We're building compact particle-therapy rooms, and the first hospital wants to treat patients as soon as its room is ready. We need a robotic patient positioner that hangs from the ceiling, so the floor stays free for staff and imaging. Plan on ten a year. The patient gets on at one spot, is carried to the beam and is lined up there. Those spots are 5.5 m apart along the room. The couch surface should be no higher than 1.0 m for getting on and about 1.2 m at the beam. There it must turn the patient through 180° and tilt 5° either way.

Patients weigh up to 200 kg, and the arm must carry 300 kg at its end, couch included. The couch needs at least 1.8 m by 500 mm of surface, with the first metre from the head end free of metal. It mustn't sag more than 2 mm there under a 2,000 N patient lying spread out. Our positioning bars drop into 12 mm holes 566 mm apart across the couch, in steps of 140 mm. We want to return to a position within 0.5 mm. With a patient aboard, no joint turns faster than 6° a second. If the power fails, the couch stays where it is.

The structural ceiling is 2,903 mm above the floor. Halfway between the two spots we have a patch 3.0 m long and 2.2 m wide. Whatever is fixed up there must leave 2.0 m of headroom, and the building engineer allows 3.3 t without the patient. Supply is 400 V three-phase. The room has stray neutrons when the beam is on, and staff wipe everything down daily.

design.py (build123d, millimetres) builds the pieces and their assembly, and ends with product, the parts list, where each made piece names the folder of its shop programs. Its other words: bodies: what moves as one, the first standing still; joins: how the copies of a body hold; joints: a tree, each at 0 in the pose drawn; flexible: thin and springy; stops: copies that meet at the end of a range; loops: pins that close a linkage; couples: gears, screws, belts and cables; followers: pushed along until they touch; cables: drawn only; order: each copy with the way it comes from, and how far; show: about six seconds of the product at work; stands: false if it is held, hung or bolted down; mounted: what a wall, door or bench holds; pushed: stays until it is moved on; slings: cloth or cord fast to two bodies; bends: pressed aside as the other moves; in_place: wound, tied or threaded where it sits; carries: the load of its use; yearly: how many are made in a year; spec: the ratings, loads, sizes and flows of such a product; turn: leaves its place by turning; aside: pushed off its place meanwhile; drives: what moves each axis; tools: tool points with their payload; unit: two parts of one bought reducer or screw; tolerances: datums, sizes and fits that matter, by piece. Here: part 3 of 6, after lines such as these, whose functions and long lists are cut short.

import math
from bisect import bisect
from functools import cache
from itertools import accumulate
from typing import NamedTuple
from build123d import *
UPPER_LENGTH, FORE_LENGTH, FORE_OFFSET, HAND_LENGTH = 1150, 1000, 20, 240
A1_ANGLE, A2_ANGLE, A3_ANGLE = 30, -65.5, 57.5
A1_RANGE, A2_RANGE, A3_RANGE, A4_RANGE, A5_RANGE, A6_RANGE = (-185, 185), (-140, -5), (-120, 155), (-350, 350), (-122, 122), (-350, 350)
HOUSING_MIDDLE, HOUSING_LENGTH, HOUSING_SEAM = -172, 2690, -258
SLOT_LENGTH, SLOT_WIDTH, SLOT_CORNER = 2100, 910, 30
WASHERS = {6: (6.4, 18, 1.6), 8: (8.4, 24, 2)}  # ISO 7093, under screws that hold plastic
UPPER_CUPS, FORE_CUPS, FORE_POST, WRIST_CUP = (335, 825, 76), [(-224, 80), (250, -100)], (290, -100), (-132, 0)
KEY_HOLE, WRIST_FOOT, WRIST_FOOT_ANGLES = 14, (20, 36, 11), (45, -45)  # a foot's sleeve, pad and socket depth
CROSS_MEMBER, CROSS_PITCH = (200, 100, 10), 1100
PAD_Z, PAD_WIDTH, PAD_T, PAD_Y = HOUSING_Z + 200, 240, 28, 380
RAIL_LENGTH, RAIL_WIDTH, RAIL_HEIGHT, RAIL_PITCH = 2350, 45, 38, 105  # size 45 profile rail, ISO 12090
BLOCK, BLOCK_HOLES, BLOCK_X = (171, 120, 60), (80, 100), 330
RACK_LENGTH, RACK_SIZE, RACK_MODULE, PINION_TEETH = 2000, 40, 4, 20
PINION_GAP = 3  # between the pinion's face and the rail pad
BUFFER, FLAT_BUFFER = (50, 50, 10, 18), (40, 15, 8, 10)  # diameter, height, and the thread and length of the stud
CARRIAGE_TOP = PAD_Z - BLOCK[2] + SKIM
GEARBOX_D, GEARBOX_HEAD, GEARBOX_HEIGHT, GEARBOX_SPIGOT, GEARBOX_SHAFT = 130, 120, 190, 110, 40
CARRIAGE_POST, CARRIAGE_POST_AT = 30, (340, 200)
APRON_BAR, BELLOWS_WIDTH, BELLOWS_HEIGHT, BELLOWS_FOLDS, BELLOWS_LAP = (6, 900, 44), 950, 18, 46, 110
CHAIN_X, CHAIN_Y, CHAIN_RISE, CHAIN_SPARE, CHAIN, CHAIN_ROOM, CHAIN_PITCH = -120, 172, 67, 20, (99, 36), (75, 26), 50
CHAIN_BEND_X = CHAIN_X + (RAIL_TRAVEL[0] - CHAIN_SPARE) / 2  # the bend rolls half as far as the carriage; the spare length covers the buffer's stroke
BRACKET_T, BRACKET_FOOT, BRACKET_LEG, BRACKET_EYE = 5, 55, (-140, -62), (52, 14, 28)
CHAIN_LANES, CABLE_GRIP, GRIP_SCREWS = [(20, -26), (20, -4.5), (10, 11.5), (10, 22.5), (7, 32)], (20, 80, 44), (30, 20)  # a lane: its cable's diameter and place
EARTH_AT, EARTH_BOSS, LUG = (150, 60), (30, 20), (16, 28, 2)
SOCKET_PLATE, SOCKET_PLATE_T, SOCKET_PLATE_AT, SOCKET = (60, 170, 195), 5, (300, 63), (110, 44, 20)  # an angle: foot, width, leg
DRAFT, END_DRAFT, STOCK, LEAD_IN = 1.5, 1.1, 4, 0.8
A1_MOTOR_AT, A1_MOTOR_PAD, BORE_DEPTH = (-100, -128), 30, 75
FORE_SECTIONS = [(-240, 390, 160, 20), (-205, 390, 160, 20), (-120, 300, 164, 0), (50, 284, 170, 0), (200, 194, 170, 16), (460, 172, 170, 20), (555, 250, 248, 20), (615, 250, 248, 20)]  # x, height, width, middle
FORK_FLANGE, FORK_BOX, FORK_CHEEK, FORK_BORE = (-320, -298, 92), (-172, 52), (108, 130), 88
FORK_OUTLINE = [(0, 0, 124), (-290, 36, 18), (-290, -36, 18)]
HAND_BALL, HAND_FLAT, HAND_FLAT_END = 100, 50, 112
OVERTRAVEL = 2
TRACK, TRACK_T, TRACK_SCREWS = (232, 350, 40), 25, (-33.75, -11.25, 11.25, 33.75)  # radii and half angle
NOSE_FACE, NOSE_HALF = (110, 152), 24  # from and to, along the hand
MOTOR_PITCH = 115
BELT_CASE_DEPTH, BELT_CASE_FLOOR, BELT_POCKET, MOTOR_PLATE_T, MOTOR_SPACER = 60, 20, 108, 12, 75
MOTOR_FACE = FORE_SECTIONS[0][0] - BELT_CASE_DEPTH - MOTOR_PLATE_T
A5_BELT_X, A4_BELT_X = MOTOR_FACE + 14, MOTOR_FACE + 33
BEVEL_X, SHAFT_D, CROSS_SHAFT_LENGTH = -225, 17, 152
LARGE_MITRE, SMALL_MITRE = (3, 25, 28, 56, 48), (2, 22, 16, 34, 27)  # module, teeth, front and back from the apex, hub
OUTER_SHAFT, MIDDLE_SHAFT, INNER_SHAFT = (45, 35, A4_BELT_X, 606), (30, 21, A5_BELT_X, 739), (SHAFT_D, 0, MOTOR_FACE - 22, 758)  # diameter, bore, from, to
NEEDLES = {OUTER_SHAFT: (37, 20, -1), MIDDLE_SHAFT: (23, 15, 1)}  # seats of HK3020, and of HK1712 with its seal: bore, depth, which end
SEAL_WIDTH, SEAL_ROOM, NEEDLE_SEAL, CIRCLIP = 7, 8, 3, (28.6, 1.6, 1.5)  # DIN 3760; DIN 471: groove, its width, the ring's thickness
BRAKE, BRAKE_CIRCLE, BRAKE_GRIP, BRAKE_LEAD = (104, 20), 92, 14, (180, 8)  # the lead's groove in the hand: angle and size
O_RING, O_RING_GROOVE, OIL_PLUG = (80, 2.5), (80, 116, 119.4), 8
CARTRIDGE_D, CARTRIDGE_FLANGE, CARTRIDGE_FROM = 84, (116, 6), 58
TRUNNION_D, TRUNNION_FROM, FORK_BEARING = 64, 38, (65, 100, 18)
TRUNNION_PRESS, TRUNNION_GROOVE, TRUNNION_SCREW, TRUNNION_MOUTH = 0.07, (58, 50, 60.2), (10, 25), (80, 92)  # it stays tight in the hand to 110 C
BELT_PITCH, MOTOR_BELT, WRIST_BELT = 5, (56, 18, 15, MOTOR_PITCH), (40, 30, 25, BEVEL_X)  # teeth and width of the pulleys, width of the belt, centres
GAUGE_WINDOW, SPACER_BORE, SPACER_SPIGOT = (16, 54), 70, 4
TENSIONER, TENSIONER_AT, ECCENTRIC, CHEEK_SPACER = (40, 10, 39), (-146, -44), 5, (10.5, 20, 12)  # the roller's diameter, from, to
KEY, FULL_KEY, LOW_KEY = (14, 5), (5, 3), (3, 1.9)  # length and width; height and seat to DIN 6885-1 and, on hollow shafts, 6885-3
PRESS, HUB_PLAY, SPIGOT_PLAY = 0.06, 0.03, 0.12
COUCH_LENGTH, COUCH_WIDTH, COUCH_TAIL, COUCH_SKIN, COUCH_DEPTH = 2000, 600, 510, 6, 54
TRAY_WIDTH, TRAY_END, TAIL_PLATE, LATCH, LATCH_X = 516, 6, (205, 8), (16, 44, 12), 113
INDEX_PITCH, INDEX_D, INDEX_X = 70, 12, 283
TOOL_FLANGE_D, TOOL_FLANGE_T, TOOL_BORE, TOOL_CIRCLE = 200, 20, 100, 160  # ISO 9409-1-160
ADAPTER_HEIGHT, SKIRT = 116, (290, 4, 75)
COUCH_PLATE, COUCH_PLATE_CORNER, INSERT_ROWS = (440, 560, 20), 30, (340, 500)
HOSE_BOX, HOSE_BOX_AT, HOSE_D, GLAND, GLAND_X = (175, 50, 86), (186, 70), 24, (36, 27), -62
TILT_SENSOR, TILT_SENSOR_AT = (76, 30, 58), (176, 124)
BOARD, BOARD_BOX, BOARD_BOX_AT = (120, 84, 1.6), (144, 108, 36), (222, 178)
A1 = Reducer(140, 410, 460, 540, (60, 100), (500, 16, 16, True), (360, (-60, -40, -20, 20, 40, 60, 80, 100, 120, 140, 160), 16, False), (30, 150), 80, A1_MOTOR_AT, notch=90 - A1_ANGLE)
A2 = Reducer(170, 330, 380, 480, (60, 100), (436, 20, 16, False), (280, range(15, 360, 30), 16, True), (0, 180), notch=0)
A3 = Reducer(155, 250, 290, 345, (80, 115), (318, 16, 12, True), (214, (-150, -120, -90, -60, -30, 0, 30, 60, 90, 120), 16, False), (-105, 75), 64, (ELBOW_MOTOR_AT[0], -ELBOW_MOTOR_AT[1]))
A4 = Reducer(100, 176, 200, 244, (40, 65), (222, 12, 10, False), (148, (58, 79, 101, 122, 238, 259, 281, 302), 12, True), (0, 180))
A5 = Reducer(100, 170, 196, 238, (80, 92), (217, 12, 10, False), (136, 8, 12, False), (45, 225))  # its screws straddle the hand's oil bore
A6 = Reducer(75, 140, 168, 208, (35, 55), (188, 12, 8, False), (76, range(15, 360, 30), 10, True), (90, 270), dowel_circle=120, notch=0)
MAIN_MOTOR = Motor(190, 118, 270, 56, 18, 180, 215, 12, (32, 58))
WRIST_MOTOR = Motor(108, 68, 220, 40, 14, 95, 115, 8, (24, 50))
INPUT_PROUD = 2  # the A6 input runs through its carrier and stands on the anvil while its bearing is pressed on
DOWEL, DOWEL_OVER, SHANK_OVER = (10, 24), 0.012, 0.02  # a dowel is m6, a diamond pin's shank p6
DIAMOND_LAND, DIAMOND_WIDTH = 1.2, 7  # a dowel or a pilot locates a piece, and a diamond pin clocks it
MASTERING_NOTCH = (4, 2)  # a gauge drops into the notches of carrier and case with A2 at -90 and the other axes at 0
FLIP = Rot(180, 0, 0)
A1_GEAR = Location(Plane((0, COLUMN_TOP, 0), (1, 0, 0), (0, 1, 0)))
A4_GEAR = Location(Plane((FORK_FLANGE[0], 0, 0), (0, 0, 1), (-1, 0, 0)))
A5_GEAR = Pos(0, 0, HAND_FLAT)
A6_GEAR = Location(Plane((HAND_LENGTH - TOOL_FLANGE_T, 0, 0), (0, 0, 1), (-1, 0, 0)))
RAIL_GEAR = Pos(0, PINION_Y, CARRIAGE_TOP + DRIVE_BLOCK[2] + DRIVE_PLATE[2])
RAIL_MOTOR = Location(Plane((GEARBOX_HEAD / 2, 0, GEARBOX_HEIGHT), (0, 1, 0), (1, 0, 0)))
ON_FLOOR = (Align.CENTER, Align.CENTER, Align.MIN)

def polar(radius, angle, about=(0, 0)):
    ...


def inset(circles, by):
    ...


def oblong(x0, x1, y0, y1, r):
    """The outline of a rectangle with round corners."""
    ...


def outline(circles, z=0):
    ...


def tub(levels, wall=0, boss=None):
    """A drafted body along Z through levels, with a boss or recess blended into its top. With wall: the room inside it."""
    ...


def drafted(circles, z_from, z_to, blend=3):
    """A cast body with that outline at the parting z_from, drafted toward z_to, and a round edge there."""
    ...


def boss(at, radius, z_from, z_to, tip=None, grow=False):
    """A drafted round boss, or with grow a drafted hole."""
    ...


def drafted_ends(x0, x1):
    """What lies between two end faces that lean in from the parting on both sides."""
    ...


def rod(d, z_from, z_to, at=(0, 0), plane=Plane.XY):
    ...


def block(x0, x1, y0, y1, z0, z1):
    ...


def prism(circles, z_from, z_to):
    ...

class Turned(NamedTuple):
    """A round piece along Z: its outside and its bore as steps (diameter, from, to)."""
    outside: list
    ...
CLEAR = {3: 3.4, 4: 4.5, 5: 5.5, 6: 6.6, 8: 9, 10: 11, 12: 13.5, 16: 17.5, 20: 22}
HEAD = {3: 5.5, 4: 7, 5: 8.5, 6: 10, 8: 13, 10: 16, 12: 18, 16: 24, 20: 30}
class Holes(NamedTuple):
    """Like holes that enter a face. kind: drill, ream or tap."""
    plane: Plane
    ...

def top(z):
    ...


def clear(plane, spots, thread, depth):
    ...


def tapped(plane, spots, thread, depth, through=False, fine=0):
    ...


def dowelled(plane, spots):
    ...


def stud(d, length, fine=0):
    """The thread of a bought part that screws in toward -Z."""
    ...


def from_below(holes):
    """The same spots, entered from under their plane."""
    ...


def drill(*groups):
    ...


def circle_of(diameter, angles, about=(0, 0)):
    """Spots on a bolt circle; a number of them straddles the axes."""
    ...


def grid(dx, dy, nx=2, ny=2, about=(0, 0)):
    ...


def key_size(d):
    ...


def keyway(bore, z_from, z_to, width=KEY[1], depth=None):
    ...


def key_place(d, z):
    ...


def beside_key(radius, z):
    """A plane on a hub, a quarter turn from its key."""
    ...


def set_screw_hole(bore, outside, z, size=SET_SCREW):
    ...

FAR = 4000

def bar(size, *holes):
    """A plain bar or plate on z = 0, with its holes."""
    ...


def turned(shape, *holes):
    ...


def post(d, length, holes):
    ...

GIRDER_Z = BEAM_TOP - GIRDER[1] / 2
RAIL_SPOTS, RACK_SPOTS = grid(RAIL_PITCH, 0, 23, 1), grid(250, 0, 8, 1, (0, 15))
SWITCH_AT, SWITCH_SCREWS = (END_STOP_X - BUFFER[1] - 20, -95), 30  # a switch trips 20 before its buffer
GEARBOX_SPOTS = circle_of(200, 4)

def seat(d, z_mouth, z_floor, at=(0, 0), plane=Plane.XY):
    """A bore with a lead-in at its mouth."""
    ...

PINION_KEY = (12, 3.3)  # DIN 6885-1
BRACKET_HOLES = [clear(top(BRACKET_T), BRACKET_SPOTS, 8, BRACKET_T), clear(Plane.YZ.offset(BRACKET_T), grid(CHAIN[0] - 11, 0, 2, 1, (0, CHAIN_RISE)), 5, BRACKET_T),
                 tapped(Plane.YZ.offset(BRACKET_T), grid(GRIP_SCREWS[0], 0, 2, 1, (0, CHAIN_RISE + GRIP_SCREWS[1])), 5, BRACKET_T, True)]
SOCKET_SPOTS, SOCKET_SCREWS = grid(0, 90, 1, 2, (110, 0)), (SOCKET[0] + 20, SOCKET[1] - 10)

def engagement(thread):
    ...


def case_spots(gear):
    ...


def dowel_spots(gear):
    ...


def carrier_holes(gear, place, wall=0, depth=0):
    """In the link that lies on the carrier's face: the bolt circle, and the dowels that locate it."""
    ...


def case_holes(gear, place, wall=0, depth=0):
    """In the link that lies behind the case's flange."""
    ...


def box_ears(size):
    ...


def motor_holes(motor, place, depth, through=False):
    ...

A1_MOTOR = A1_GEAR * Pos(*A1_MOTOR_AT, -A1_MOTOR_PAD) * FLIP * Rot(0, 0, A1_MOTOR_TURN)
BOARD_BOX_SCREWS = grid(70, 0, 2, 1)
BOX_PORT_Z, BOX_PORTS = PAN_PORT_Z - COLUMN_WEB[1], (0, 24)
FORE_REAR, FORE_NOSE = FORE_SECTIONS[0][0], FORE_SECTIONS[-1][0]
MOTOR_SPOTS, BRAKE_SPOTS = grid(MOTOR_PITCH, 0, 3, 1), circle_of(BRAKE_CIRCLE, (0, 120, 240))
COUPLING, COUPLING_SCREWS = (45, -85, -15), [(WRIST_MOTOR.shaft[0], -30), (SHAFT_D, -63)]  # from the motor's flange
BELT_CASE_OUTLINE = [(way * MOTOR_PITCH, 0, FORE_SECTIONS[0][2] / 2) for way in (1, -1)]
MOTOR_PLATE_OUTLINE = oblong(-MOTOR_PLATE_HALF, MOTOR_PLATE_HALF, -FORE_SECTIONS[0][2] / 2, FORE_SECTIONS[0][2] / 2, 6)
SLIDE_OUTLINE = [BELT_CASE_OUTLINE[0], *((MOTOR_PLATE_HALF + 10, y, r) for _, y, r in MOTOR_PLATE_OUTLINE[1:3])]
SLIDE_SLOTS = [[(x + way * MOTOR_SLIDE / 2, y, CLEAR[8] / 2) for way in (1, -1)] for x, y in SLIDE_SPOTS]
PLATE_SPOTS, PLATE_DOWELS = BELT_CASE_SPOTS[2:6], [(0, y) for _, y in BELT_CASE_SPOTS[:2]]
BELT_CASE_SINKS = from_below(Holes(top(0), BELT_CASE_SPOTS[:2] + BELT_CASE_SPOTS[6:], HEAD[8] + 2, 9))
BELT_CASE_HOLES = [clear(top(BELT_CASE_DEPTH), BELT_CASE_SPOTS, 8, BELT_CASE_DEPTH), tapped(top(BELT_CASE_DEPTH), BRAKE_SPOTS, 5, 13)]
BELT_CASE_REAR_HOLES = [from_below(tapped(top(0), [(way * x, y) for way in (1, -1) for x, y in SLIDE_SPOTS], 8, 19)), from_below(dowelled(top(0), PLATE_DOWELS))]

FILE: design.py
GAUGE_WINDOWS = Holes(Plane.XZ.offset(FORE_SECTIONS[0][2] / 2), [(way * GAUGE_WINDOW[1], x + MOTOR_BELT[1] / 2 - MOTOR_FACE - MOTOR_PLATE_T) for way, x in ((-1, A4_BELT_X), (1, A5_BELT_X))],
                      GAUGE_WINDOW[0], (FORE_SECTIONS[0][2] - BELT_POCKET) / 2)  # a tension meter reaches each belt's span
MOTOR_PLATE_HOLES = [from_below(holes) for holes in (clear(top(0), PLATE_SPOTS, 8, MOTOR_PLATE_T), motor_holes(WRIST_MOTOR, Pos(), MOTOR_PLATE_T, True), Holes(top(0), PLATE_DOWELS, DOWEL[0], MOTOR_PLATE_T, "ream"))]
SLIDE_HOLES = [from_below(motor_holes(WRIST_MOTOR, Pos(MOTOR_PITCH, 0), MOTOR_PLATE_T, True))]
MOTOR_SPACER_HOLES = [clear(top(MOTOR_SPACER), circle_of(WRIST_MOTOR.circle, 4), 8, MOTOR_SPACER),
                      Holes(beside_key(WRIST_MOTOR.square / 2 + 1, MOTOR_SPACER + COUPLING_SCREWS[1][1]), [(0, 0)], 8, (WRIST_MOTOR.square - SPACER_BORE) / 2 + 2)]  # the last lets a key reach the coupling
BEARINGS = {"6003": (17, 35, 10), "6006": (30, 55, 13), "6009": (45, 75, 16), "6013": FORK_BEARING, "6204": (20, 47, 14)}

def make_belt_case():
    _, outside, width = BEARINGS["6009"]
    with BuildPart() as case:
        extrude(outline(BELT_CASE_OUTLINE), BELT_CASE_DEPTH, dir=(0, 0, 1))
        with BuildSketch():
            SlotCenterToCenter(2 * MOTOR_PITCH, BELT_POCKET)
        extrude(amount=BELT_CASE_DEPTH - BELT_CASE_FLOOR, mode=Mode.SUBTRACT)
        add([seat(outside, BELT_CASE_DEPTH, BELT_CASE_DEPTH - width), rod(outside - 7, 0, BELT_CASE_DEPTH)], mode=Mode.SUBTRACT)
        drill(*BELT_CASE_HOLES, BELT_CASE_SINKS, *BELT_CASE_REAR_HOLES, GAUGE_WINDOWS)
    return case.part


def motor_plate(circles, at, holes, slots=()):
    with BuildPart() as plate:
        extrude(outline(circles), MOTOR_PLATE_T, dir=(0, 0, 1))
        add([seat(WRIST_MOTOR.spigot, 0, MOTOR_PLATE_T, at), *(prism(slot, 0, MOTOR_PLATE_T) for slot in slots)], mode=Mode.SUBTRACT)
        drill(*holes)
    return plate.part


def make_motor_plate():
    return motor_plate(MOTOR_PLATE_OUTLINE, MOTOR_SPOTS[1], MOTOR_PLATE_HOLES)


@cache
def make_motor_slide():
    return motor_plate(SLIDE_OUTLINE, MOTOR_SPOTS[2], SLIDE_HOLES, SLIDE_SLOTS)


def make_motor_spacer():
    with BuildPart() as spacer:
        Box(WRIST_MOTOR.square + 2, WRIST_MOTOR.square + 2, MOTOR_SPACER, align=ON_FLOOR)
        add(rod(WRIST_MOTOR.spigot - HUB_PLAY, -SPACER_SPIGOT, 0))
        add([seat(WRIST_MOTOR.spigot, MOTOR_SPACER, MOTOR_SPACER - SPACER_SPIGOT - 1), rod(SPACER_BORE, -FAR, FAR)], mode=Mode.SUBTRACT)
        drill(*MOTOR_SPACER_HOLES)
    return spacer.part


MOTOR_KEY = (8, 3.3)  # DIN 6885-1
CROSS_SHAFT, KEY_FROM_END = (SHAFT_D, 0, 0, CROSS_SHAFT_LENGTH), 9
BRAKE_KEYS = [key_place(OUTER_SHAFT[0], FORE_REAR + BRAKE[1] / 2), key_place(SHAFT_D, -BRAKE[1] / 2)]
A5_BEARING_X = FORE_LENGTH + FORK_FLANGE[0] - SEAL_ROOM - BEARINGS["6006"][2]
CIRCLIP_GROOVE = (CIRCLIP[0], A5_BEARING_X - CIRCLIP[1], A5_BEARING_X)
MITRE_SLEEVE = (35, A5_BEARING_X + BEARINGS["6006"][2], FORE_LENGTH + BEVEL_X - LARGE_MITRE[3])  # it sets the A5 mitre's depth of mesh, and the seal runs on it


def key_places(shaft):
    return [key_place(shaft[0], shaft[2] + KEY_FROM_END), key_place(shaft[0], shaft[3] - KEY_FROM_END)]


def key_seats(shaft):
    return key_places(shaft) + BRAKE_KEYS[:1] * (shaft == OUTER_SHAFT)


def groove(floor, z_from, z_to):
    add(rod(2 * floor, z_from, z_to) - rod(floor, z_from, z_to), mode=Mode.SUBTRACT)


def keyed_shaft(shaft):
    """Ground shafting, solid or hollow, with a key seat at each end."""
    d, bore, z_from, z_to = shaft
    with BuildPart() as piece:
        add(rod(d, z_from, z_to))
        if bore:
            size, depth, way = NEEDLES[shaft]
            mouth = z_to if way > 0 else z_from
            add([rod(bore, z_from, z_to), seat(size, mouth, mouth - way * depth)], mode=Mode.SUBTRACT)
        if shaft == MIDDLE_SHAFT:
            groove(*CIRCLIP_GROOVE)
        with BuildSketch(*key_seats(shaft)):
            SlotOverall(*KEY)
        extrude(amount=key_size(d)[0], mode=Mode.SUBTRACT)
    return piece.part


def make_a4_shaft():
    return keyed_shaft(OUTER_SHAFT)


def make_a5_shaft():
    return keyed_shaft(MIDDLE_SHAFT)


def make_a6_shaft():
    return keyed_shaft(INNER_SHAFT)


@cache
def make_cross_shaft():
    return keyed_shaft(CROSS_SHAFT)


CARTRIDGE_SPOTS, TENSIONER_SPOT = circle_of(100, (0, 90, 180, 270)), (TENSIONER_AT[0] + ECCENTRIC, TENSIONER_AT[1])
FORK_HOLES = [*carrier_holes(A4, A4_GEAR, FORK_FLANGE[1] - FORK_FLANGE[0]), tapped(top(FORK_CHEEK[1]), [*case_spots(A5), TENSIONER_SPOT], 10, FORK_CHEEK[1] - FORK_CHEEK[0], True),
              *(tapped(Plane(side * Pos(0, 0, FORK_CHEEK[1])), [WRIST_CUP, *((x + BEVEL_X, y) for x, y in CARTRIDGE_SPOTS)], 6, 13) for side in (Pos(), FLIP)),
              tapped(Plane(FLIP * Pos(0, 0, FORK_CHEEK[1])), [*circle_of(A5.case_bolts[0], WRIST_FOOT_ANGLES), TENSIONER_SPOT], 10, FORK_CHEEK[1] - FORK_CHEEK[0], True)]
NOSE_FACES = [Rot(0, 0, way * (A5_RANGE[1] + OVERTRAVEL)) * Pos(0, way * (A6.outside / 2 + FLAT_BUFFER[1])) * Rot(way * 90, 0, 0) for way in (1, -1)]
NOSE_THREADS = [tapped(Plane(face), [(sum(NOSE_FACE) / 2, 0)], FLAT_BUFFER[2], FLAT_BUFFER[3] + 2) for face in NOSE_FACES]
FORK_OIL_PORTS = [tapped(Plane((BEVEL_X, way * FORK_BOX[1], 0), z_dir=(0, way, 0)), [(0, 0)], 10, OIL_PLUG + 1, True, 1) for way in (1, -1)]


def fork_cores():
    """What the cores leave free: the gap between the cheeks, and the gear chamber."""
    with BuildPart() as gap:
        add(block(FORK_FLANGE[1], 200, -170, 170, -FORK_CHEEK[0], FORK_CHEEK[0]))
        add(prism(oblong(-400, FORK_BOX[0], -FORK_BOX[1], FORK_BOX[1], 14), -FAR, FAR), mode=Mode.SUBTRACT)
        side = [*(tuple((NOSE_FACES[0] * Pos(x, 0)).position)[:2] for x in NOSE_FACE), (FORK_BOX[0] - 30, FORK_BOX[1] - 1)]
        with BuildSketch():
            Polygon(*side, *((x, -y) for x, y in side[::-1]), align=None)
        extrude(amount=NOSE_HALF, both=True, mode=Mode.SUBTRACT)
    ends = [boss((BEVEL_X, 0), CARTRIDGE_D / 2 - 2, way * (CARTRIDGE_FROM - 1), way * (FORK_CHEEK[1] + 35)) for way in (1, -1)]
    return gap.part, rod(FORK_BORE, -CARTRIDGE_FROM, CARTRIDGE_FROM, (BEVEL_X, 0)).fuse(rod(FORK_BORE - 2, FORK_FLANGE[0] - 50, BEVEL_X, plane=Plane.YZ), *ends)


def fork_outside():
    face, back, radius = FORK_FLANGE
    with BuildPart() as casting:
        add([drafted(inset(FORK_OUTLINE, -3), 0, way * (FORK_CHEEK[1] + STOCK)) for way in (1, -1)])
        add(rod(2 * radius, face - 2 * STOCK, back, plane=Plane.YZ) & drafted_ends(face - STOCK, 0))
        for way, d in ((1, A5.body), (-1, FORK_BEARING[1] - 8)):
            add(boss((0, 0), d / 2 - STOCK, way * FORK_CHEEK[0], way * (FORK_CHEEK[1] + STOCK), grow=True), mode=Mode.SUBTRACT)
    return casting.part


def make_wrist_fork():
    side = FORK_CHEEK[1]
    with BuildPart() as fork:
        add(fork_outside())
        add(fork_cores(), mode=Mode.SUBTRACT)
        add(block(FORK_FLANGE[0], FAR, -FAR, FAR, -side, side), mode=Mode.INTERSECT)
        add([seat(CARTRIDGE_D, way * side, way * 50, (BEVEL_X, 0)) for way in (1, -1)], mode=Mode.SUBTRACT)
        add([seat(A5.body, side, 0), seat(FORK_BEARING[1], -side, FORK_BEARING[2] - side), rod(FORK_BEARING[1] - 8, -side, 0)], mode=Mode.SUBTRACT)
        drill(*FORK_HOLES, *NOSE_THREADS, *FORK_OIL_PORTS)
    return fork.part


def bearing_sleeve(steps, head):
    """A flanged sleeve with a 6003 seat at each end, and room for a seal outside the outer one."""
    _, outside, width = BEARINGS["6003"]
    start, end = steps[0][1], FORK_CHEEK[1] + CARTRIDGE_FLANGE[1]
    floor = end - SEAL_ROOM - width
    return Turned([*steps, (head, FORK_CHEEK[1], end)], [(outside, start, start + width), (25, start + width, floor), (outside, floor, end)])


CARTRIDGE = bearing_sleeve([(CARTRIDGE_D - 0.04, CARTRIDGE_FROM, FORK_CHEEK[1])], CARTRIDGE_FLANGE[0])
TRUNNION = bearing_sleeve([(TRUNNION_D + TRUNNION_PRESS, TRUNNION_FROM, HAND_BALL), (FORK_BEARING[0] + PRESS / 4, HAND_BALL, FORK_CHEEK[1])], FORK_BEARING[0] + 9)._replace(chamfer=0.4)
CARTRIDGE_HOLES = [clear(top(FORK_CHEEK[1] + CARTRIDGE_FLANGE[1]), CARTRIDGE_SPOTS, 6, CARTRIDGE_FLANGE[1])]


@cache
def make_bevel_cartridge():
    with BuildPart() as cartridge:
        revolve(CARTRIDGE.section(), Axis.Z)
        groove(*O_RING_GROOVE)
        drill(*CARTRIDGE_HOLES)
    return cartridge.part


def make_trunnion():
    """Two set screws in the hand stand in its groove."""
    with BuildPart() as trunnion:
        revolve(TRUNNION.section(), Axis.Z)
        groove(*TRUNNION_GROOVE)
    return trunnion.part


HAND_FACE = HAND_LENGTH - TOOL_FLANGE_T - A6.flange[1]
HAND_RECESS, HAND_RIM, HAND_CHAMBER, HAND_BEARING_X, HAND_BORE_END = 22, 40, (50, 10), 40, 8
HAND_HOLES = [case_holes(A6, A6_GEAR, depth=18), *carrier_holes(A5, A5_GEAR)]
BRAKE_POCKET = (BRAKE[0] + 2, BRAKE[1] + 1)
BRAKE_GROOVE = [(*polar(r, BRAKE_LEAD[0]), BRAKE_LEAD[1] / 2) for r in (BRAKE_CIRCLE / 2, HAND_BALL)]
HAND_OIL_PORTS = [tapped(Plane(polar(HAND_BALL, a), z_dir=polar(1, a)), [(0, 0)], 10, OIL_PLUG + 3, fine=1) for a in (180, 270)]
TRUNNION_LOCKS = [tapped(Plane((0, way * (TRUNNION_GROOVE[0] / 2 + TRUNNION_SCREW[1]), -sum(TRUNNION_GROOVE[1:]) / 2), z_dir=(0, way, 0)), [(0, 0)], *TRUNNION_SCREW, True) for way in (1, -1)]
HAND_PASSAGES = [*(Holes(port.plane, port.spots, 6, HAND_BALL - HAND_CHAMBER[0] / 2 + 1) for port in HAND_OIL_PORTS), *(Holes(lock.plane.offset(34), lock.spots, CLEAR[lock.d], 34, through=False) for lock in TRUNNION_LOCKS)]


def make_hand():
    with BuildPart() as hand:
        with BuildSketch():
            with BuildLine():
                rim = Polyline((0, HAND_BALL), (HAND_FACE - HAND_RIM - 4, HAND_BALL), (HAND_FACE - HAND_RIM, A6.outside / 2), (HAND_FACE - 1, A6.outside / 2), (HAND_FACE, A6.outside / 2 - 1), (HAND_FACE, 0), (-HAND_BALL, 0))
                RadiusArc(rim @ 1, rim @ 0, HAND_BALL)
            make_face()
        revolve(axis=Axis.X)
        add(block(-FAR, HAND_FLAT_END, -FAR, FAR, HAND_FLAT, FAR), mode=Mode.SUBTRACT)
        add([seat(A6.body, HAND_FACE, HAND_FACE - HAND_RECESS, plane=Plane.YZ), seat(BEARINGS["6204"][1], HAND_FACE - HAND_RECESS, HAND_BORE_END, plane=Plane.YZ)], mode=Mode.SUBTRACT)
        add([rod(TRUNNION_MOUTH[0], -FAR, -TRUNNION_MOUTH[1]), seat(TRUNNION_D, -TRUNNION_MOUTH[1], -TRUNNION_FROM), rod(HAND_CHAMBER[0], -HAND_BALL, HAND_CHAMBER[1])], mode=Mode.SUBTRACT)
        add([rod(BRAKE_POCKET[0], HAND_FLAT - BRAKE_POCKET[1], FAR), prism(BRAKE_GROOVE, HAND_FLAT - BRAKE_LEAD[1], FAR)], mode=Mode.SUBTRACT)
        drill(*HAND_HOLES, *HAND_PASSAGES, *HAND_OIL_PORTS, *TRUNNION_LOCKS)
    return hand.part


# Flange, adapter and couch.
TOOL_RECESS, TOOL_PILOT = 8, 5  # the pilot centres it on the A6 carrier
TOOL_FLANGE = Turned([(TOOL_FLANGE_D, -TOOL_FLANGE_T - TOOL_PILOT, 0)], [(A6.carrier + 0.04, -TOOL_FLANGE_T - TOOL_PILOT, -TOOL_FLANGE_T), (25, -TOOL_FLANGE_T, -TOOL_RECESS), (TOOL_BORE, -TOOL_RECESS, 0)], 1)
TOOL_SPOTS, TOOL_DOWEL = circle_of(TOOL_CIRCLE, 6), circle_of(TOOL_CIRCLE, [0])
TOOL_FLANGE_HOLES = [*carrier_holes(A6, Pos(0, 0, -TOOL_FLANGE_T) * FLIP, TOOL_FLANGE_T - TOOL_RECESS), tapped(top(0), TOOL_SPOTS, 12, TOOL_FLANGE_T + TOOL_PILOT, True), Holes(top(0), TOOL_DOWEL, DOWEL[0], DOWEL[1] / 2, "ream", False)]


def make_tool_flange():
    return turned(TOOL_FLANGE, *TOOL_FLANGE_HOLES)


SKIRT_LAP, ADAPTER_FLOOR, SENSOR_LEAD_Z, SENSOR_CIRCLE, ADAPTER_CIRCLE = 10, 20, 77, 220, 284
ADAPTER = Turned([(SKIRT[0] - 2 * SKIRT[1] - 0.2, 0, SKIRT_LAP), (300, SKIRT_LAP, 62), (290, 62, 68), (320, 68, ADAPTER_HEIGHT)], [(180, 0, ADAPTER_FLOOR), (246, ADAPTER_FLOOR, ADAPTER_HEIGHT)], 1)
SENSOR_SPOTS, ADAPTER_SPOTS, INSERT_SPOTS = circle_of(SENSOR_CIRCLE, 8), circle_of(ADAPTER_CIRCLE, 8), [spot for row in INSERT_ROWS for spot in grid(COUCH_PLATE[0] - 60, row)]
SENSOR_DOWEL, ADAPTER_DOWELS, COUCH_DOWELS = circle_of(SENSOR_CIRCLE, [0]), circle_of(ADAPTER_CIRCLE, 2), grid(0, INSERT_ROWS[1], 1, 2)
ADAPTER_HOLES = [clear(top(ADAPTER_FLOOR), SENSOR_SPOTS, 12, ADAPTER_FLOOR), tapped(top(ADAPTER_HEIGHT), ADAPTER_SPOTS, 10, 24),
                 Holes(Plane((*polar(ADAPTER.outside[-1][0] / 2, HOSE_BOX_AT[1]), SENSOR_LEAD_Z), z_dir=polar(1, HOSE_BOX_AT[1])), [(0, 0)], 8, 39),
                 from_below(dowelled(top(0), SENSOR_DOWEL)), dowelled(top(ADAPTER_HEIGHT), ADAPTER_DOWELS)]


def make_couch_adapter():
    return turned(ADAPTER, *ADAPTER_HOLES)


def make_sensor_skirt():
    with BuildPart() as skirt:
        Cylinder(SKIRT[0] / 2, SKIRT[2], align=ON_FLOOR)
        Hole(SKIRT[0] / 2 - SKIRT[1])
    return skirt.part


HOSE_BOX_PLACE, TILT_SENSOR_PLACE = (Rot(0, 0, angle) * Pos(radius, 0) * Rot(0, 0, 90) * FLIP for radius, angle in (HOSE_BOX_AT, TILT_SENSOR_AT))
HEAD_SINK = 11
COUCH_PLATE_HOLES = [clear(top(COUCH_PLATE[2] - HEAD_SINK), ADAPTER_SPOTS, 10, COUCH_PLATE[2] - HEAD_SINK), from_below(clear(top(0), INSERT_SPOTS, 10, COUCH_PLATE[2])),
                     *(tapped(Plane(place), box_ears(size), 6, COUCH_PLATE[2], True) for place, size in ((HOSE_BOX_PLACE, HOSE_BOX), (TILT_SENSOR_PLACE, TILT_SENSOR))),
                     from_below(dowelled(top(0), ADAPTER_DOWELS)), dowelled(top(COUCH_PLATE[2]), COUCH_DOWELS)]


def make_couch_plate():
    with BuildPart() as plate:
        with BuildSketch():
            RectangleRounded(*COUCH_PLATE[:2], COUCH_PLATE_CORNER)
        extrude(amount=COUCH_PLATE[2])
        add([rod(HEAD[10] + 2, COUCH_PLATE[2] - HEAD_SINK, COUCH_PLATE[2], spot) for spot in ADAPTER_SPOTS], mode=Mode.SUBTRACT)
        drill(*COUCH_PLATE_HOLES)
    return plate.part


COUCH_HEAD = COUCH_TAIL - COUCH_LENGTH
TRAY_OUTLINE = oblong(-TRAY_WIDTH / 2, TRAY_WIDTH / 2, COUCH_HEAD + TRAY_END, COUCH_TAIL - TRAY_END, 28)
COUCH_OUTLINE = oblong(-COUCH_WIDTH / 2, COUCH_WIDTH / 2, COUCH_HEAD, COUCH_TAIL, 12)
INDEX_HOLES = [Holes(top(COUCH_DEPTH + COUCH_SKIN), [(x, COUCH_HEAD + 40 + k * INDEX_PITCH) for x in (-INDEX_X, INDEX_X) for k in range(25)], INDEX_D, COUCH_SKIN)]
COUCH_INSERTS = from_below(tapped(top(0), INSERT_SPOTS, 10, 28))


def make_couch_top():
    """Carbon skins 2.5 thick on rigid foam: EI is 2e11 N mm2, so the head end sags 1.4 under 2000 N spread evenly, and 3 under 1000 N at its tip."""
    with BuildPart() as couch:
        add(Pos(0, 0, COUCH_DEPTH) * Rot(0, 180, 0) * tub([(0, TRAY_OUTLINE, 0), (COUCH_DEPTH, inset(TRAY_OUTLINE, 5), 14)]))
        extrude(outline(COUCH_OUTLINE, COUCH_DEPTH), COUCH_SKIN, dir=(0, 0, 1))
        drill(*INDEX_HOLES, COUCH_INSERTS, from_below(dowelled(top(0), COUCH_DOWELS)))
    return couch.part


TAIL_OUTLINE = oblong(-COUCH_WIDTH / 2, COUCH_WIDTH / 2, 0, TAIL_PLATE[0], 12)
TAIL_PLATE_HOLES = [Holes(top(TAIL_PLATE[1]), grid(INDEX_PITCH, 0, 8, 1, (0, TAIL_PLATE[0] - 20)), INDEX_D, TAIL_PLATE[1])]


def make_couch_tail_plate():
    with BuildPart() as plate:
        extrude(outline(TAIL_OUTLINE), TAIL_PLATE[1], dir=(0, 0, 1))
        drill(*TAIL_PLATE_HOLES)
    return plate.part


@cache
def make_couch_lug():
    return bar(LATCH)


# Feedback board and its box
BOX_WALL, BOX_CORNER, BOARD_LIFT, LID_T, BOARD_PLUG_X = 4, 14, 8, 2, 44
BOARD_LAMP, LAMP_WINDOW = (26, 4), 6
BOARD_SPOTS, LID_SPOTS = grid(BOARD[0] - 10, BOARD[1] - 10), grid(BOARD_BOX[0] - 9, BOARD_BOX[1] - 9)
BOX_POCKET = oblong(BOX_WALL - BOARD_BOX[0] / 2, BOARD_BOX[0] / 2 - BOX_WALL, BOX_WALL - BOARD_BOX[1] / 2, BOARD_BOX[1] / 2 - BOX_WALL, BOX_CORNER)
BOARD_BOX_HOLES = [clear(top(BOX_WALL), BOARD_BOX_SCREWS, 6, BOX_WALL), tapped(top(BOX_WALL), BOARD_SPOTS, 3, BOX_WALL, True), tapped(top(BOARD_BOX[2]), LID_SPOTS, 3, 8),
                   *(Holes(Plane((way * BOARD_BOX[0] / 2, 0, BOX_PORT_Z), (0, 1, 0), (way, 0, 0)), [(y, 0) for y in BOX_PORTS], 13, BOX_WALL) for way in (1, -1))]


def make_board_box():
    with BuildPart() as box:
        Box(*BOARD_BOX, align=ON_FLOOR)
        add(prism(BOX_POCKET, BOX_WALL, BOARD_BOX[2]), mode=Mode.SUBTRACT)
        drill(*BOARD_BOX_HOLES)
    return box.part


def make_board_lid():
    return bar((*BOARD_BOX[:2], LID_T), clear(top(LID_T), LID_SPOTS, 3, LID_T), Holes(top(LID_T), [BOARD_LAMP], LAMP_WINDOW, LID_T))


def make_feedback_board():
    return bar(BOARD, Holes(top(BOARD[2]), BOARD_SPOTS, 3.2, BOARD[2]))


# Standard parts and bought units.
@cache
def make_screw(d, length):
    """ISO 4762."""
    with BuildPart() as screw:
        revolve(Turned([(d, -length, 0), (HEAD[d], 0, d)], [], 0.3).section(), Axis.Z)
        with BuildSketch(top(d)):
            RegularPolygon(0.42 * d, 6, major_radius=False)
        extrude(amount=-0.55 * d, mode=Mode.SUBTRACT)
    return screw.part


@cache
def make_button_screw(d, length):
    """ISO 7380."""
    with BuildPart() as screw:
        with BuildSketch(Plane.XZ):
            with BuildLine():
                shank = Polyline((0.36 * d, 0.55 * d), (0, 0.55 * d), (0, -length), (d / 2, -length), (d / 2, 0), (0.875 * d, 0), (0.875 * d, 0.08 * d))
                RadiusArc(shank @ 0, shank @ 1, d)
            make_face()
        revolve(axis=Axis.Z)
        with BuildSketch(top(0.55 * d)):
            RegularPolygon(0.3 * d, 6, major_radius=False)
        extrude(amount=-0.33 * d, mode=Mode.SUBTRACT)
    return screw.part


@cache
def make_set_screw(d, length):
    """ISO 4026; a DIN 906 plug has the same shape, without its taper"""
    with BuildPart() as screw:
        revolve(Turned([(d, -length, 0)], [], 0.12 * d).section(), Axis.Z)
        with BuildSketch():
            RegularPolygon(d / 4, 6, major_radius=False)
        extrude(amount=-d / 2, mode=Mode.SUBTRACT)
    return screw.part


@cache
def make_stud(d, length):
    return turned(Turned([(d, -length, 0)], [], 0.6))


STUD = {3: 4, 6: 10}


@cache
def make_standoff(d, length):
    with BuildPart() as standoff:
        with BuildSketch():
            RegularPolygon(HEAD[d] / 2, 6, major_radius=False)
        extrude(amount=length)
        add(rod(d, -STUD[d], 0))
        add(rod(d, length - 2.3 * d, length), mode=Mode.SUBTRACT)
    return standoff.part


def standoff_threads(d, length):
    return [*stud(d, STUD[d]), *tapped(top(length), [(0, 0)], d, 2.3 * d).threads()]


@cache
def make_ring(bore, outside, width):
    """A washer, a spacer or a drawn-cup needle bearing."""
    return turned(Turned([(outside, 0, width)], [(bore, 0, width)], min(0.4, width / 4)))


@cache
def make_seal(shaft, bore, width):
    """A lip seal, open toward the oil under z = 0."""
    lip, case, wall = shaft / 2, bore / 2 + 0.05, width / 5
    with BuildPart() as seal:
        with BuildSketch(Plane.XZ):
            Polygon((case, 0), (case, width), (lip + wall, width), (lip, 2 * wall), (lip, wall), (lip + 2 * wall, wall), (lip + 2 * wall, width - wall), (case - wall, width - wall), (case - wall, 0), align=None)
        revolve(axis=Axis.Z)
    return seal.part


@cache
def make_o_ring():
    with BuildPart() as ring:
        Torus(sum(O_RING) / 2, O_RING[1] / 2)
    return ring.part


def make_circlip():
    bore, _, thickness = CIRCLIP
    with BuildPart() as clip:
        with BuildSketch():
            Circle(bore / 2 + 3.2)
            with PolarLocations(bore / 2 + 2.5, 2, -14, 56):
                Circle(2.5)
                Circle(1, mode=Mode.SUBTRACT)
            Circle(bore / 2, mode=Mode.SUBTRACT)
            Rectangle(bore, 3, align=(Align.MIN, Align.CENTER), mode=Mode.SUBTRACT)
        extrude(amount=thickness)
    return clip.part


BRAKE_SEATS = clear(top(BRAKE_GRIP), BRAKE_SPOTS, 5, BRAKE_GRIP)


def brake_disc(play=0):
    return [(60 + 2 * play, 1 - 20 * play, 7 - play), (78 + 2 * play, 7 - play, 11 + play), (60 + 2 * play, 11 + play, BRAKE[1] - 1 + 20 * play)]


@cache
def make_brake_magnet():
    return turned(Turned([(BRAKE[0], 0, BRAKE[1])], brake_disc(0.05)), BRAKE_SEATS, Holes(top(BRAKE[1]), BRAKE_SPOTS, HEAD[5] + 0.5, BRAKE[1] - BRAKE_GRIP))


def make_brake_hub(bore):
    with BuildPart() as hub:
        revolve(Turned(brake_disc(), [(bore + HUB_PLAY, 1, BRAKE[1] - 1)]).section(), Axis.Z)
        add(keyway(bore, 0, BRAKE[1]), mode=Mode.SUBTRACT)
    return hub.part


@cache
def make_dowel():
    """ISO 2338, m6."""
    return turned(Turned([(DOWEL[0] + DOWEL_OVER, 0, DOWEL[1])], [], 0.4))


@cache
def make_diamond_pin(head):
    """Its shank is pressed into an H7 hole. Its head bears on two lands, and is relieved along X."""
    d, length = DOWEL
    side = [(DIAMOND_LAND / 2, -head / 2), (DIAMOND_WIDTH / 2, 0), (DIAMOND_LAND / 2, head / 2)]
    with BuildPart() as pin:
        revolve(Turned([(head, 0, length)], [], LEAD_IN).section(), Axis.Z)
        with BuildSketch():
            Polygon(*side, *((-x, -y) for x, y in side), align=None)
        extrude(amount=length, mode=Mode.INTERSECT)
        revolve(Turned([(d + SHANK_OVER, 0, length / 2)], [], 0.4).section(), Axis.Z)
    return pin.part


@cache
def make_key(size):
    with BuildPart() as key:
        with BuildSketch():
            SlotOverall(*KEY)
        extrude(amount=size[0])
    return key.part


@cache
def make_bearing_ring(name, outer):
    """Drawn with its fits: tight on the shaft, and with room for retaining compound in its seat."""
    bore, outside, width = BEARINGS[name]
    land = bore + (outside - bore) / 3
    race = lambda play: [(land + play, 0, width / 3 - play / 2), (land + 3 + play, width / 3 - play / 2, 2 * width / 3 + play / 2), (land + play, 2 * width / 3 + play / 2, width)]
    with BuildPart() as ring:
        revolve(Turned([(outside - 0.024, 0, width)], [(bore - 0.012 * (name != "6013"), 0, width)], 0.3).section(), Axis.Z)
        add(Solid.fuse(*(rod(*step) for step in race(0.06 * outer))), mode=Mode.SUBTRACT if outer else Mode.INTERSECT)
    return ring.part


def rail_section(play=0):
    half, waist = RAIL_WIDTH / 2 + play, RAIL_WIDTH / 2 - 6 + play
    side = [(half, 0), (half, 12), (waist, 18), (waist, 22), (half, 28), (half, RAIL_HEIGHT - 4), (half - 4, RAIL_HEIGHT + play)]
    return Face(Wire.make_polygon([(0, y, z) for y, z in side + [(-y, z) for y, z in side[::-1]]]))


RAIL_GRIP, RACK_GRIP, LUBRICATOR_THREAD = 21, 29, 15
BLOCK_THREADS = [tapped(top(BLOCK[2]), grid(*BLOCK_HOLES), 12, 22, True), tapped(Plane.YZ.offset(BLOCK[0] / 2), [(0, RAIL_HEIGHT + 9)], 6, 8)]


@cache
def make_guideway():
    with BuildPart() as rail:
        extrude(rail_section(), RAIL_LENGTH / 2, both=True)
        drill(clear(top(RAIL_GRIP), RAIL_SPOTS, 12, RAIL_GRIP), Holes(top(RAIL_HEIGHT), RAIL_SPOTS, 20, RAIL_HEIGHT - RAIL_GRIP))
    return rail.part


@cache
def make_guide_block():
    with BuildPart() as carriage:
        add(block(-BLOCK[0] / 2, BLOCK[0] / 2, -39, 39, 9.5, BLOCK[2] - 1))
        add(block(-64, 64, -BLOCK[1] / 2, BLOCK[1] / 2, BLOCK[2] - 22, BLOCK[2]))
        extrude(rail_section(0.04), BLOCK[0], both=True, mode=Mode.SUBTRACT)
        drill(*BLOCK_THREADS)
    return carriage.part


def make_rack():
    pitch, slope, root = math.pi * RACK_MODULE, math.tan(math.radians(20)), RACK_SIZE - 2.25 * RACK_MODULE
    wide, narrow = pitch / 4 + RACK_MODULE * slope, pitch / 4 - 1.25 * RACK_MODULE * slope
    gaps = [x for k in range(-200, 200) if abs(x := k * pitch - HOUSING_MIDDLE) < RACK_LENGTH / 2 - pitch / 2]
    teeth = [p for x in gaps[::-1] for p in ((x + wide, RACK_SIZE), (x + narrow, root), (x - narrow, root), (x - wide, RACK_SIZE))]
    with BuildPart() as rack:
        with BuildSketch():
            Polygon((-RACK_LENGTH / 2, RACK_SIZE), (-RACK_LENGTH / 2, 0), (RACK_LENGTH / 2, 0), (RACK_LENGTH / 2, RACK_SIZE), *teeth, align=None)
        extrude(amount=RACK_SIZE)
        drill(clear(top(RACK_SIZE), RACK_SPOTS, 10, RACK_GRIP), from_below(Holes(top(0), RACK_SPOTS, 17.5, RACK_SIZE - RACK_GRIP)))
    return rack.part


@cache
def make_buffer(size):
    d, height, thread, length = size
    return turned(Turned([(thread, -length, 0), (d, 0, height)], [], 1))


GREASE_NIPPLE_D = 6  # thread, major diameter
GREASE_NIPPLE_DEEP = 5.5  # length of the thread
GREASE_NIPPLE_AF = 7  # hexagon, across flats
GREASE_NIPPLE_BODY = 3  # height of the hexagon
GREASE_NIPPLE_ANGLE = 0  # the head's lean from the thread's axis
GREASE_NIPPLE_Z = 3  # height at which the head's axis leaves the thread's
GREASE_NIPPLE_OUT = 0  # along the head's axis to its foot
GREASE_NIPPLE_HEAD = 6.5  # diameter of the head's bead, which the coupler grips


def make_grease_nipple_nipple():
    lean = math.radians(GREASE_NIPPLE_ANGLE)
    along = (math.sin(lean), 0, math.cos(lean))
    with BuildPart() as nipple:
        Cylinder(GREASE_NIPPLE_D / 2, GREASE_NIPPLE_DEEP, align=(Align.CENTER, Align.CENTER, Align.MAX))
        chamfer(nipple.edges().group_by(Axis.Z)[0], 0.6)
        with BuildSketch():
            RegularPolygon(GREASE_NIPPLE_AF / 2, 6, major_radius=False, rotation=30)  # a flat faces +x
        extrude(amount=GREASE_NIPPLE_BODY)
        with BuildSketch(Plane(origin=(0, 0, GREASE_NIPPLE_Z), x_dir=(along[2], 0, -along[0]), z_dir=(0, -1, 0))):  # half the head
            f = GREASE_NIPPLE_OUT
            Polygon((0, 0), (3, 0), (3, f), (2.45, f + 1.4), (2.45, f + 2.8), (GREASE_NIPPLE_HEAD / 2, f + 3.8), (GREASE_NIPPLE_HEAD / 2, f + 4.9), (1.6, f + 7.5), (0, f + 7.5), align=None)
        revolve(axis=Axis((0, 0, GREASE_NIPPLE_Z), along))
        with Locations(Plane(origin=(0, 0, GREASE_NIPPLE_Z), x_dir=(along[2], 0, -along[0]), z_dir=along).offset(GREASE_NIPPLE_OUT + 7.5)):
            Cylinder(1, 1, mode=Mode.SUBTRACT)
            with Locations((0, 0, -0.9)):
                Sphere(0.9)  # the ball that closes it
        with Locations((0, 0, -GREASE_NIPPLE_DEEP)):
            Cylinder(1.25, GREASE_NIPPLE_DEEP + GREASE_NIPPLE_Z, align=(Align.CENTER, Align.CENTER, Align.MIN), mode=Mode.SUBTRACT)
    return nipple.part

def make_lubricator():
    """Its nozzle ends in a brush beside the pinion's teeth."""
    return turned(Turned([(8, -95, -LUBRICATOR_THREAD), (12, -LUBRICATOR_THREAD, 0), (22, 0, 10), (50, 10, 90)], [], 1))


EARTH_THREAD = tapped(top(EARTH_BOSS[1]), [(0, 0)], 8, EARTH_BOSS[1], True)


def make_earth_boss():
    return post(*EARTH_BOSS, [EARTH_THREAD])


SWITCH, LOCK_WASHER, PLAIN_WASHER = (44, 30, 40), (8.4, 15, 0.8), (8.4, 16, 1.6)


@cache
def make_earth_lug():
    width, length, thickness = LUG
    with BuildPart() as lug:
        extrude(outline([(0, 0, width / 2), (-width, 0, 4)]), thickness, dir=(0, 0, 1))
        add(rod(7, -length, -14, (0, 4), Plane.YZ))
        Hole(WASHERS[8][0] / 2)
    return lug.part


@cache
def make_grommet(port, length, *lanes):
    """Its collar lies under z = 0."""
    return turned(Turned([(port + 4, -2, 0), (port + 0.2, 0, length)], [], 0.3), *(Holes(top(length), [(x, 0)], d + 0.2, length + 2) for d, x in lanes))


GRIP_FACE = Plane.YZ.offset(CABLE_GRIP[0] / 2)
GRIP_HOLES = [clear(GRIP_FACE, BRACKET_HOLES[2].spots, 5, CABLE_GRIP[0]), *(Holes(GRIP_FACE, [(y, CHAIN_RISE)], d, CABLE_GRIP[0]) for d, y in CHAIN_LANES)]


@cache
def make_cable_grip():
    length, width, height = CABLE_GRIP
    with BuildPart() as grip:
        with Locations((0, 0, CHAIN_RISE + BRACKET_EYE[2] - height / 2)):
            Box(length, width, height)
        drill(*GRIP_HOLES)
    return grip.part


def make_limit_switch():
    return bar(SWITCH, clear(top(SWITCH[2]), grid(SWITCH_SCREWS, 0, 2, 1), 6, SWITCH[2]))


@cache
def make_socket():
    with BuildPart() as socket:
        with BuildSketch():
            RectangleRounded(SOCKET[0] + 32, SOCKET[1] + 8, 4)
        extrude(amount=4)
        with BuildSketch():
            RectangleRounded(*SOCKET[:2], 3)
        extrude(amount=SOCKET[2], both=True)
        with BuildSketch(top(SOCKET[2])):
            RectangleRounded(SOCKET[0] - 8, SOCKET[1] - 8, 2)
        extrude(amount=-12, mode=Mode.SUBTRACT)
        drill(clear(top(4), grid(*SOCKET_SCREWS), 4, 4))
    return socket.part


APRON_X = CARRIAGE_POST_AT[0] + CARRIAGE_POST / 2 + APRON_BAR[0]
BELLOWS_END = SLOT_LENGTH / 2 + BELLOWS_LAP


def make_bellows(length):
    pleats = [(3 + (length - 6) * k / (2 * BELLOWS_FOLDS), 0.5 + (BELLOWS_HEIGHT - 3) * (k % 2)) for k in range(2 * BELLOWS_FOLDS + 1)]
    with BuildPart() as bellows:
        with BuildSketch(Plane.XZ):
            Polygon((0, BELLOWS_HEIGHT), (0, 0.5), *pleats, (length, 0.5), (length, BELLOWS_HEIGHT), (length - 3, BELLOWS_HEIGHT), *((x, z + 2) for x, z in pleats[::-1]), (3, BELLOWS_HEIGHT), align=None)
        extrude(amount=BELLOWS_WIDTH / 2, both=True)
    return bellows.part


CHAIN_ENDS = [Pos(HOUSING_MIDDLE, CHAIN_Y, GIRDER_Z + CROSS_MEMBER[1] / 2), Pos(CHAIN_X, CHAIN_Y, CARRIAGE_TOP)]
CHAIN_RUNS = [(end.position.X, end.position.Z + CHAIN_RISE) for end in CHAIN_ENDS]
CHAIN_BEND = Pos(CHAIN_BEND_X, CHAIN_Y, (CHAIN_RUNS[0][1] + CHAIN_RUNS[1][1]) / 2)
CHAIN_RADIUS = CHAIN_RUNS[0][1] - CHAIN_BEND.position.Z


def make_energy_chain():
    """Two side bands that bend, tied by cross bars; pegs hold it in its brackets."""
    with BuildPart() as chain:
        for (width, height), mode in ((CHAIN, Mode.ADD), (CHAIN_ROOM, Mode.SUBTRACT)):
            with BuildSketch(Plane.XZ), Locations((FAR / 2, 0)):
                SlotCenterToCenter(FAR, 2 * CHAIN_RADIUS + height)
                SlotCenterToCenter(FAR, 2 * CHAIN_RADIUS - height, mode=Mode.SUBTRACT)
            extrude(amount=width / 2, both=True, mode=mode)
        add([block(x - CHAIN_BEND_X, 2 * FAR, -FAR, FAR, z, z + FAR) for (x, _), z in zip(CHAIN_RUNS, (0, -FAR))], mode=Mode.SUBTRACT)
        links = [Pos((k + 0.5) * CHAIN_PITCH, 0, way * CHAIN_RADIUS) for (x, _), way in zip(CHAIN_RUNS, (1, -1)) for k in range(int((x - CHAIN_BEND_X) / CHAIN_PITCH))]
        links += [Rot(0, -a, 0) * Pos(0, 0, CHAIN_RADIUS) for a in range(9, 180, 18)]
        with Locations(links):
            Box(0.65 * CHAIN_PITCH, CHAIN_ROOM[0] - 2, CHAIN[1] + 8, mode=Mode.SUBTRACT)
        add([rod(CLEAR[5], x - CHAIN_BEND_X, x - CHAIN_BEND_X + 8, (y, way * CHAIN_RADIUS), Plane.YZ) for y, _ in BRACKET_HOLES[1].spots for (x, _), way in zip(CHAIN_RUNS, (1, -1))])
    return chain.part


def shaft_key(d, z_from, z_to, key, play=0):
    """The key that a bought shaft comes with."""
    return block(0, d / 2 + key[1] - 0.3 + play, -key[0] / 2 - play / 10, key[0] / 2 + play / 10, z_from, z_to)


def motor_outline(motor):
    with BuildSketch() as flange:
        Rectangle(motor.square, motor.square)
        Circle(motor.corner, mode=Mode.INTERSECT)
    return flange.sketch


PLUG_D, PLUG_LENGTH = 26, 60


def motor_plug(motor, way):
    """Where the power (1) or the resolver (-1) cable leaves its plug, toward the flange."""
    return way * 20, motor.square / 2 + PLUG_D / 2 - 1, motor.length - 40 - PLUG_LENGTH


@cache
def make_motor_case(motor):
    """Housing with stator, brake and resolver."""
    with BuildPart() as case:
        extrude(motor_outline(motor), motor.length)
        with Locations([(*spot, motor.flange) for spot in circle_of(motor.circle + 12, 4)]):
            Cylinder(HEAD[motor.thread] / 2 + 9, motor.length, align=ON_FLOOR, mode=Mode.SUBTRACT)
        add([rod(motor.spigot - 0.04, -3.5, 0), rod(0.6 * motor.square, motor.length, motor.length + motor.cap)])
        add([rod(PLUG_D, z, z + PLUG_LENGTH, (x, y)) for x, y, z in (motor_plug(motor, 1), motor_plug(motor, -1))])
        add([rod(d + 0.1, z0 - 0.1, z1 + 0.1) for d, z0, z1 in rotor_steps(motor)], mode=Mode.SUBTRACT)
        drill(motor_seats(motor))
    return case.part


def motor_seats(motor):
    return clear(top(motor.flange), circle_of(motor.circle, 4), motor.thread, motor.flange)


def rotor_steps(motor):
    return [(motor.shaft[0], -motor.shaft[1], 40), (motor.square / 2, 40, motor.length - 70), (motor.shaft[0], motor.length - 70, motor.length)]


@cache
def make_motor_rotor(motor):
    with BuildPart() as rotor:
        revolve(Turned(rotor_steps(motor)).section(), Axis.Z)
        add(shaft_key(motor.shaft[0], 3 - motor.shaft[1], -12, MOTOR_KEY))
    return rotor.part


def motor_socket(motor, z_from, z_to, play=0):
    return rod(motor.shaft[0] + play, z_from, z_to) + shaft_key(motor.shaft[0], z_from, z_to, MOTOR_KEY, 0.2)


# The input gear shaft of each reducer, as steps (diameter, from, to).
INPUT_STEPS = {A1: [(50, -20, 40), (64, 40, 70)], A2: [(50, -40, 40), (64, 40, 70), (30, 70, A2.length)], A3: [(48, -190, -135), (28, -135, 40), (44, 40, 70)],
               A4: [(70, 30, 55), (56, 55, 104)], A5: [(SHAFT_D, -BRAKE[1], 40), (44, 40, 70), (30, 70, 101), (SHAFT_D, 101, 131)], A6: [(20, -INPUT_PROUD, 35), (44, 35, 55), (20, 55, 186), (SHAFT_D, 186, 204)]}


def input_key_place(gear):
    return key_place(SHAFT_D, INPUT_STEPS[gear][-1][2] - KEY_FROM_END)


def mastering_notch(gear, angle):
    width, depth = MASTERING_NOTCH
    return Rot(0, 0, angle) * block(gear.carrier / 2 - depth, gear.outside, -width / 2, width / 2, 0, 8 + depth)


def make_reducer_case(gear):
    with BuildPart() as case:
        revolve(Turned([(gear.body - 0.06, 8, gear.flange[0]), (gear.outside, *gear.flange), (gear.body - 0.06, gear.flange[1], gear.length - 1)], [(gear.carrier + 0.1, 8, gear.length - 1)], 1).section(), Axis.Z)
        add(rod(gear.carrier + 12.1, gear.length / 4 - 0.05, 3 * gear.length / 4 + 0.05), mode=Mode.SUBTRACT)
        if gear is A2:
            add(rod(gear.body - 10, gear.length - 2, gear.length + 7) - rod(gear.carrier + 10, 0, gear.length + 1))
        add(mastering_notch(gear, gear.notch), mode=Mode.SUBTRACT)
        drill(*case_threads(gear) or [case_seats(gear)])
    return case.part


def case_seats(gear):
    return from_below(clear(top(gear.flange[0]), case_spots(gear), gear.case_bolts[2], gear.flange[1] - gear.flange[0]))


def case_threads(gear):
    track = circle_of(A1.case_bolts[0], [180 - A1_ANGLE + a for a in TRACK_SCREWS]) * (gear is A1)
    return [tapped(top(gear.flange[1]), case_spots(gear) + track, gear.case_bolts[2], gear.flange[1] - gear.flange[0], True)] * gear.case_bolts[3]


def carrier_threads(gear):
    circle, angles, thread, is_tapped = gear.carrier_bolts
    brake = [tapped(Plane(FLIP), BRAKE_SPOTS, 5, 13)] * (gear is A5)
    return [from_below(tapped(top(0), circle_of(circle, angles), thread, 2 * thread + 1))] * is_tapped + [motor_holes(MAIN_MOTOR, A1_GEAR.inverse() * A1_MOTOR, A1_MOTOR_PAD, True)] * (gear is A1) + brake


def carrier_bolt_seats(gear):
    circle, angles, thread, _ = gear.carrier_bolts
    return clear(top(gear.length - engagement(thread)), circle_of(circle, angles), thread, gear.length - engagement(thread))


def pin_places(spots):
    """A pair of pins, half sunk in z = 0, with X along the line between them."""
    (x0, y0), (x1, y1) = spots
    return [Location(Plane((*spot, -DOWEL[1] / 2), (x1 - x0, y1 - y0, 0), (0, 0, 1))) for spot in spots]


def dowel_places(gear):
    return pin_places(dowel_spots(gear))


def make_reducer_carrier(gear):
    _, _, thread, is_tapped = gear.carrier_bolts
    with BuildPart() as carrier:
        revolve(Turned([(gear.carrier, 0, gear.length / 4), (gear.carrier + 12, gear.length / 4, 3 * gear.length / 4), (gear.carrier, 3 * gear.length / 4, gear.length)], [(gear.bore, 0, gear.length)] * bool(gear.bore)).section(), Axis.Z)
        if gear is A1:
            extrude(A1_GEAR.inverse() * A1_MOTOR * motor_outline(MAIN_MOTOR), A1_MOTOR_PAD + 2, dir=(0, 0, 1))
            add([rod(MAIN_MOTOR.spigot, -A1_MOTOR_PAD, 5 - A1_MOTOR_PAD, gear.input_at), rod(60, -A1_MOTOR_PAD, -10, gear.input_at)], mode=Mode.SUBTRACT)
        if gear is A4:
            add([seat(BEARINGS["6006"][1], 0, SEAL_ROOM + BEARINGS["6006"][2]), rod(46, 0, 40)], mode=Mode.SUBTRACT)
        add([rod(d + 0.1, z0 - 0.1, z1 + 0.1, gear.input_at) for d, z0, z1 in INPUT_STEPS[gear]] + [place * rod(DOWEL[0], 0, DOWEL[1]) for place in dowel_places(gear)], mode=Mode.SUBTRACT)
        add(mastering_notch(gear, 90), mode=Mode.SUBTRACT)
        bolts = carrier_bolt_seats(gear)
        drill(*carrier_threads(gear), *[bolts, Holes(top(gear.length), bolts.spots, HEAD[thread] + 2, engagement(thread))] * (not is_tapped))
    return carrier.part


def make_reducer_input(gear):
    steps = INPUT_STEPS[gear]
    start, end = steps[0][1], steps[-1][2]
    with BuildPart() as shaft:
        revolve(Turned(steps).section(), Axis.Z)
        if gear is A4:
            add([rod(MIDDLE_SHAFT[0] + 4, start, end), rod(OUTER_SHAFT[0], end - 31, end), keyway(OUTER_SHAFT[0], end - 31, end)], mode=Mode.SUBTRACT)
        elif gear in (A5, A6):
            add([place * make_key(FULL_KEY) for place in [input_key_place(gear)] + BRAKE_KEYS[1:] * (gear is A5)], mode=Mode.SUBTRACT)
        else:
            add(motor_socket(MAIN_MOTOR, start, start + 50), mode=Mode.SUBTRACT)
    return shaft.part


GEARBOX_OUTPUT = [(GEARBOX_SHAFT, PAD_Z - RACK_SIZE - RAIL_GEAR.position.Z, PAD_Z - PINION_GAP - RAIL_GEAR.position.Z), (50, PAD_Z - PINION_GAP - RAIL_GEAR.position.Z, 40), (100, 40, 100), (30, 100, GEARBOX_HEIGHT - 25.2)]
GEARBOX_INPUT, GEARBOX_FLANGE = [(50, -75, -55), (40, -55, -8)], (166, 12)
GEARBOX_END, END_WASHER = from_below(tapped(top(GEARBOX_OUTPUT[0][1]), [(0, 0)], 12, 28)), (13.5, 44, 4)  # ISO 7094


def make_gearbox_case():
    half = GEARBOX_HEAD / 2
    with BuildPart() as case:
        with BuildSketch():
            RectangleRounded(GEARBOX_FLANGE[0], GEARBOX_FLANGE[0], 12)
        extrude(amount=GEARBOX_FLANGE[1])
        add([rod(GEARBOX_SPIGOT - 0.04, -12, 0), rod(GEARBOX_D, 0, GEARBOX_HEIGHT - half), block(-half, half, -half, half, GEARBOX_HEIGHT - half, GEARBOX_HEIGHT + half)])
        add([place * rod(d + 0.1, z0 - 0.1, z1 + 0.1) for place, steps in ((Pos(), GEARBOX_OUTPUT), (RAIL_MOTOR, GEARBOX_INPUT)) for d, z0, z1 in steps] + [RAIL_MOTOR * rod(WRIST_MOTOR.spigot, -8, 0)], mode=Mode.SUBTRACT)
        drill(clear(top(GEARBOX_FLANGE[1]), GEARBOX_SPOTS, 10, GEARBOX_FLANGE[1]), motor_holes(WRIST_MOTOR, RAIL_MOTOR, 17))
    return case.part


def make_gearbox_output():
    with BuildPart() as shaft:
        revolve(Turned(GEARBOX_OUTPUT).section(), Axis.Z)
        add(shaft_key(GEARBOX_SHAFT, GEARBOX_OUTPUT[0][1] + 3, GEARBOX_OUTPUT[0][2] - 3, PINION_KEY))
        drill(GEARBOX_END)
    return shaft.part


def make_gearbox_input():
    with BuildPart() as shaft:
        revolve(Turned(GEARBOX_INPUT).section(), Axis.Z)
        add(motor_socket(WRIST_MOTOR, -52, 0), mode=Mode.SUBTRACT)
    return shaft.part


COUPLING_THREADS = [set_screw_hole(bore, COUPLING[0], z) for bore, z in COUPLING_SCREWS]


def make_coupling():
    """From the A6 motor's shaft to the inner shaft; z = 0 is the motor's flange."""
    with BuildPart() as coupling:
        revolve(Turned([COUPLING]).section(), Axis.Z)
        add([motor_socket(WRIST_MOTOR, -51, 0, HUB_PLAY), rod(SHAFT_D + HUB_PLAY, -90, -50), keyway(SHAFT_D, -90, -50)], mode=Mode.SUBTRACT)
        drill(*COUPLING_THREADS)
    return coupling.part
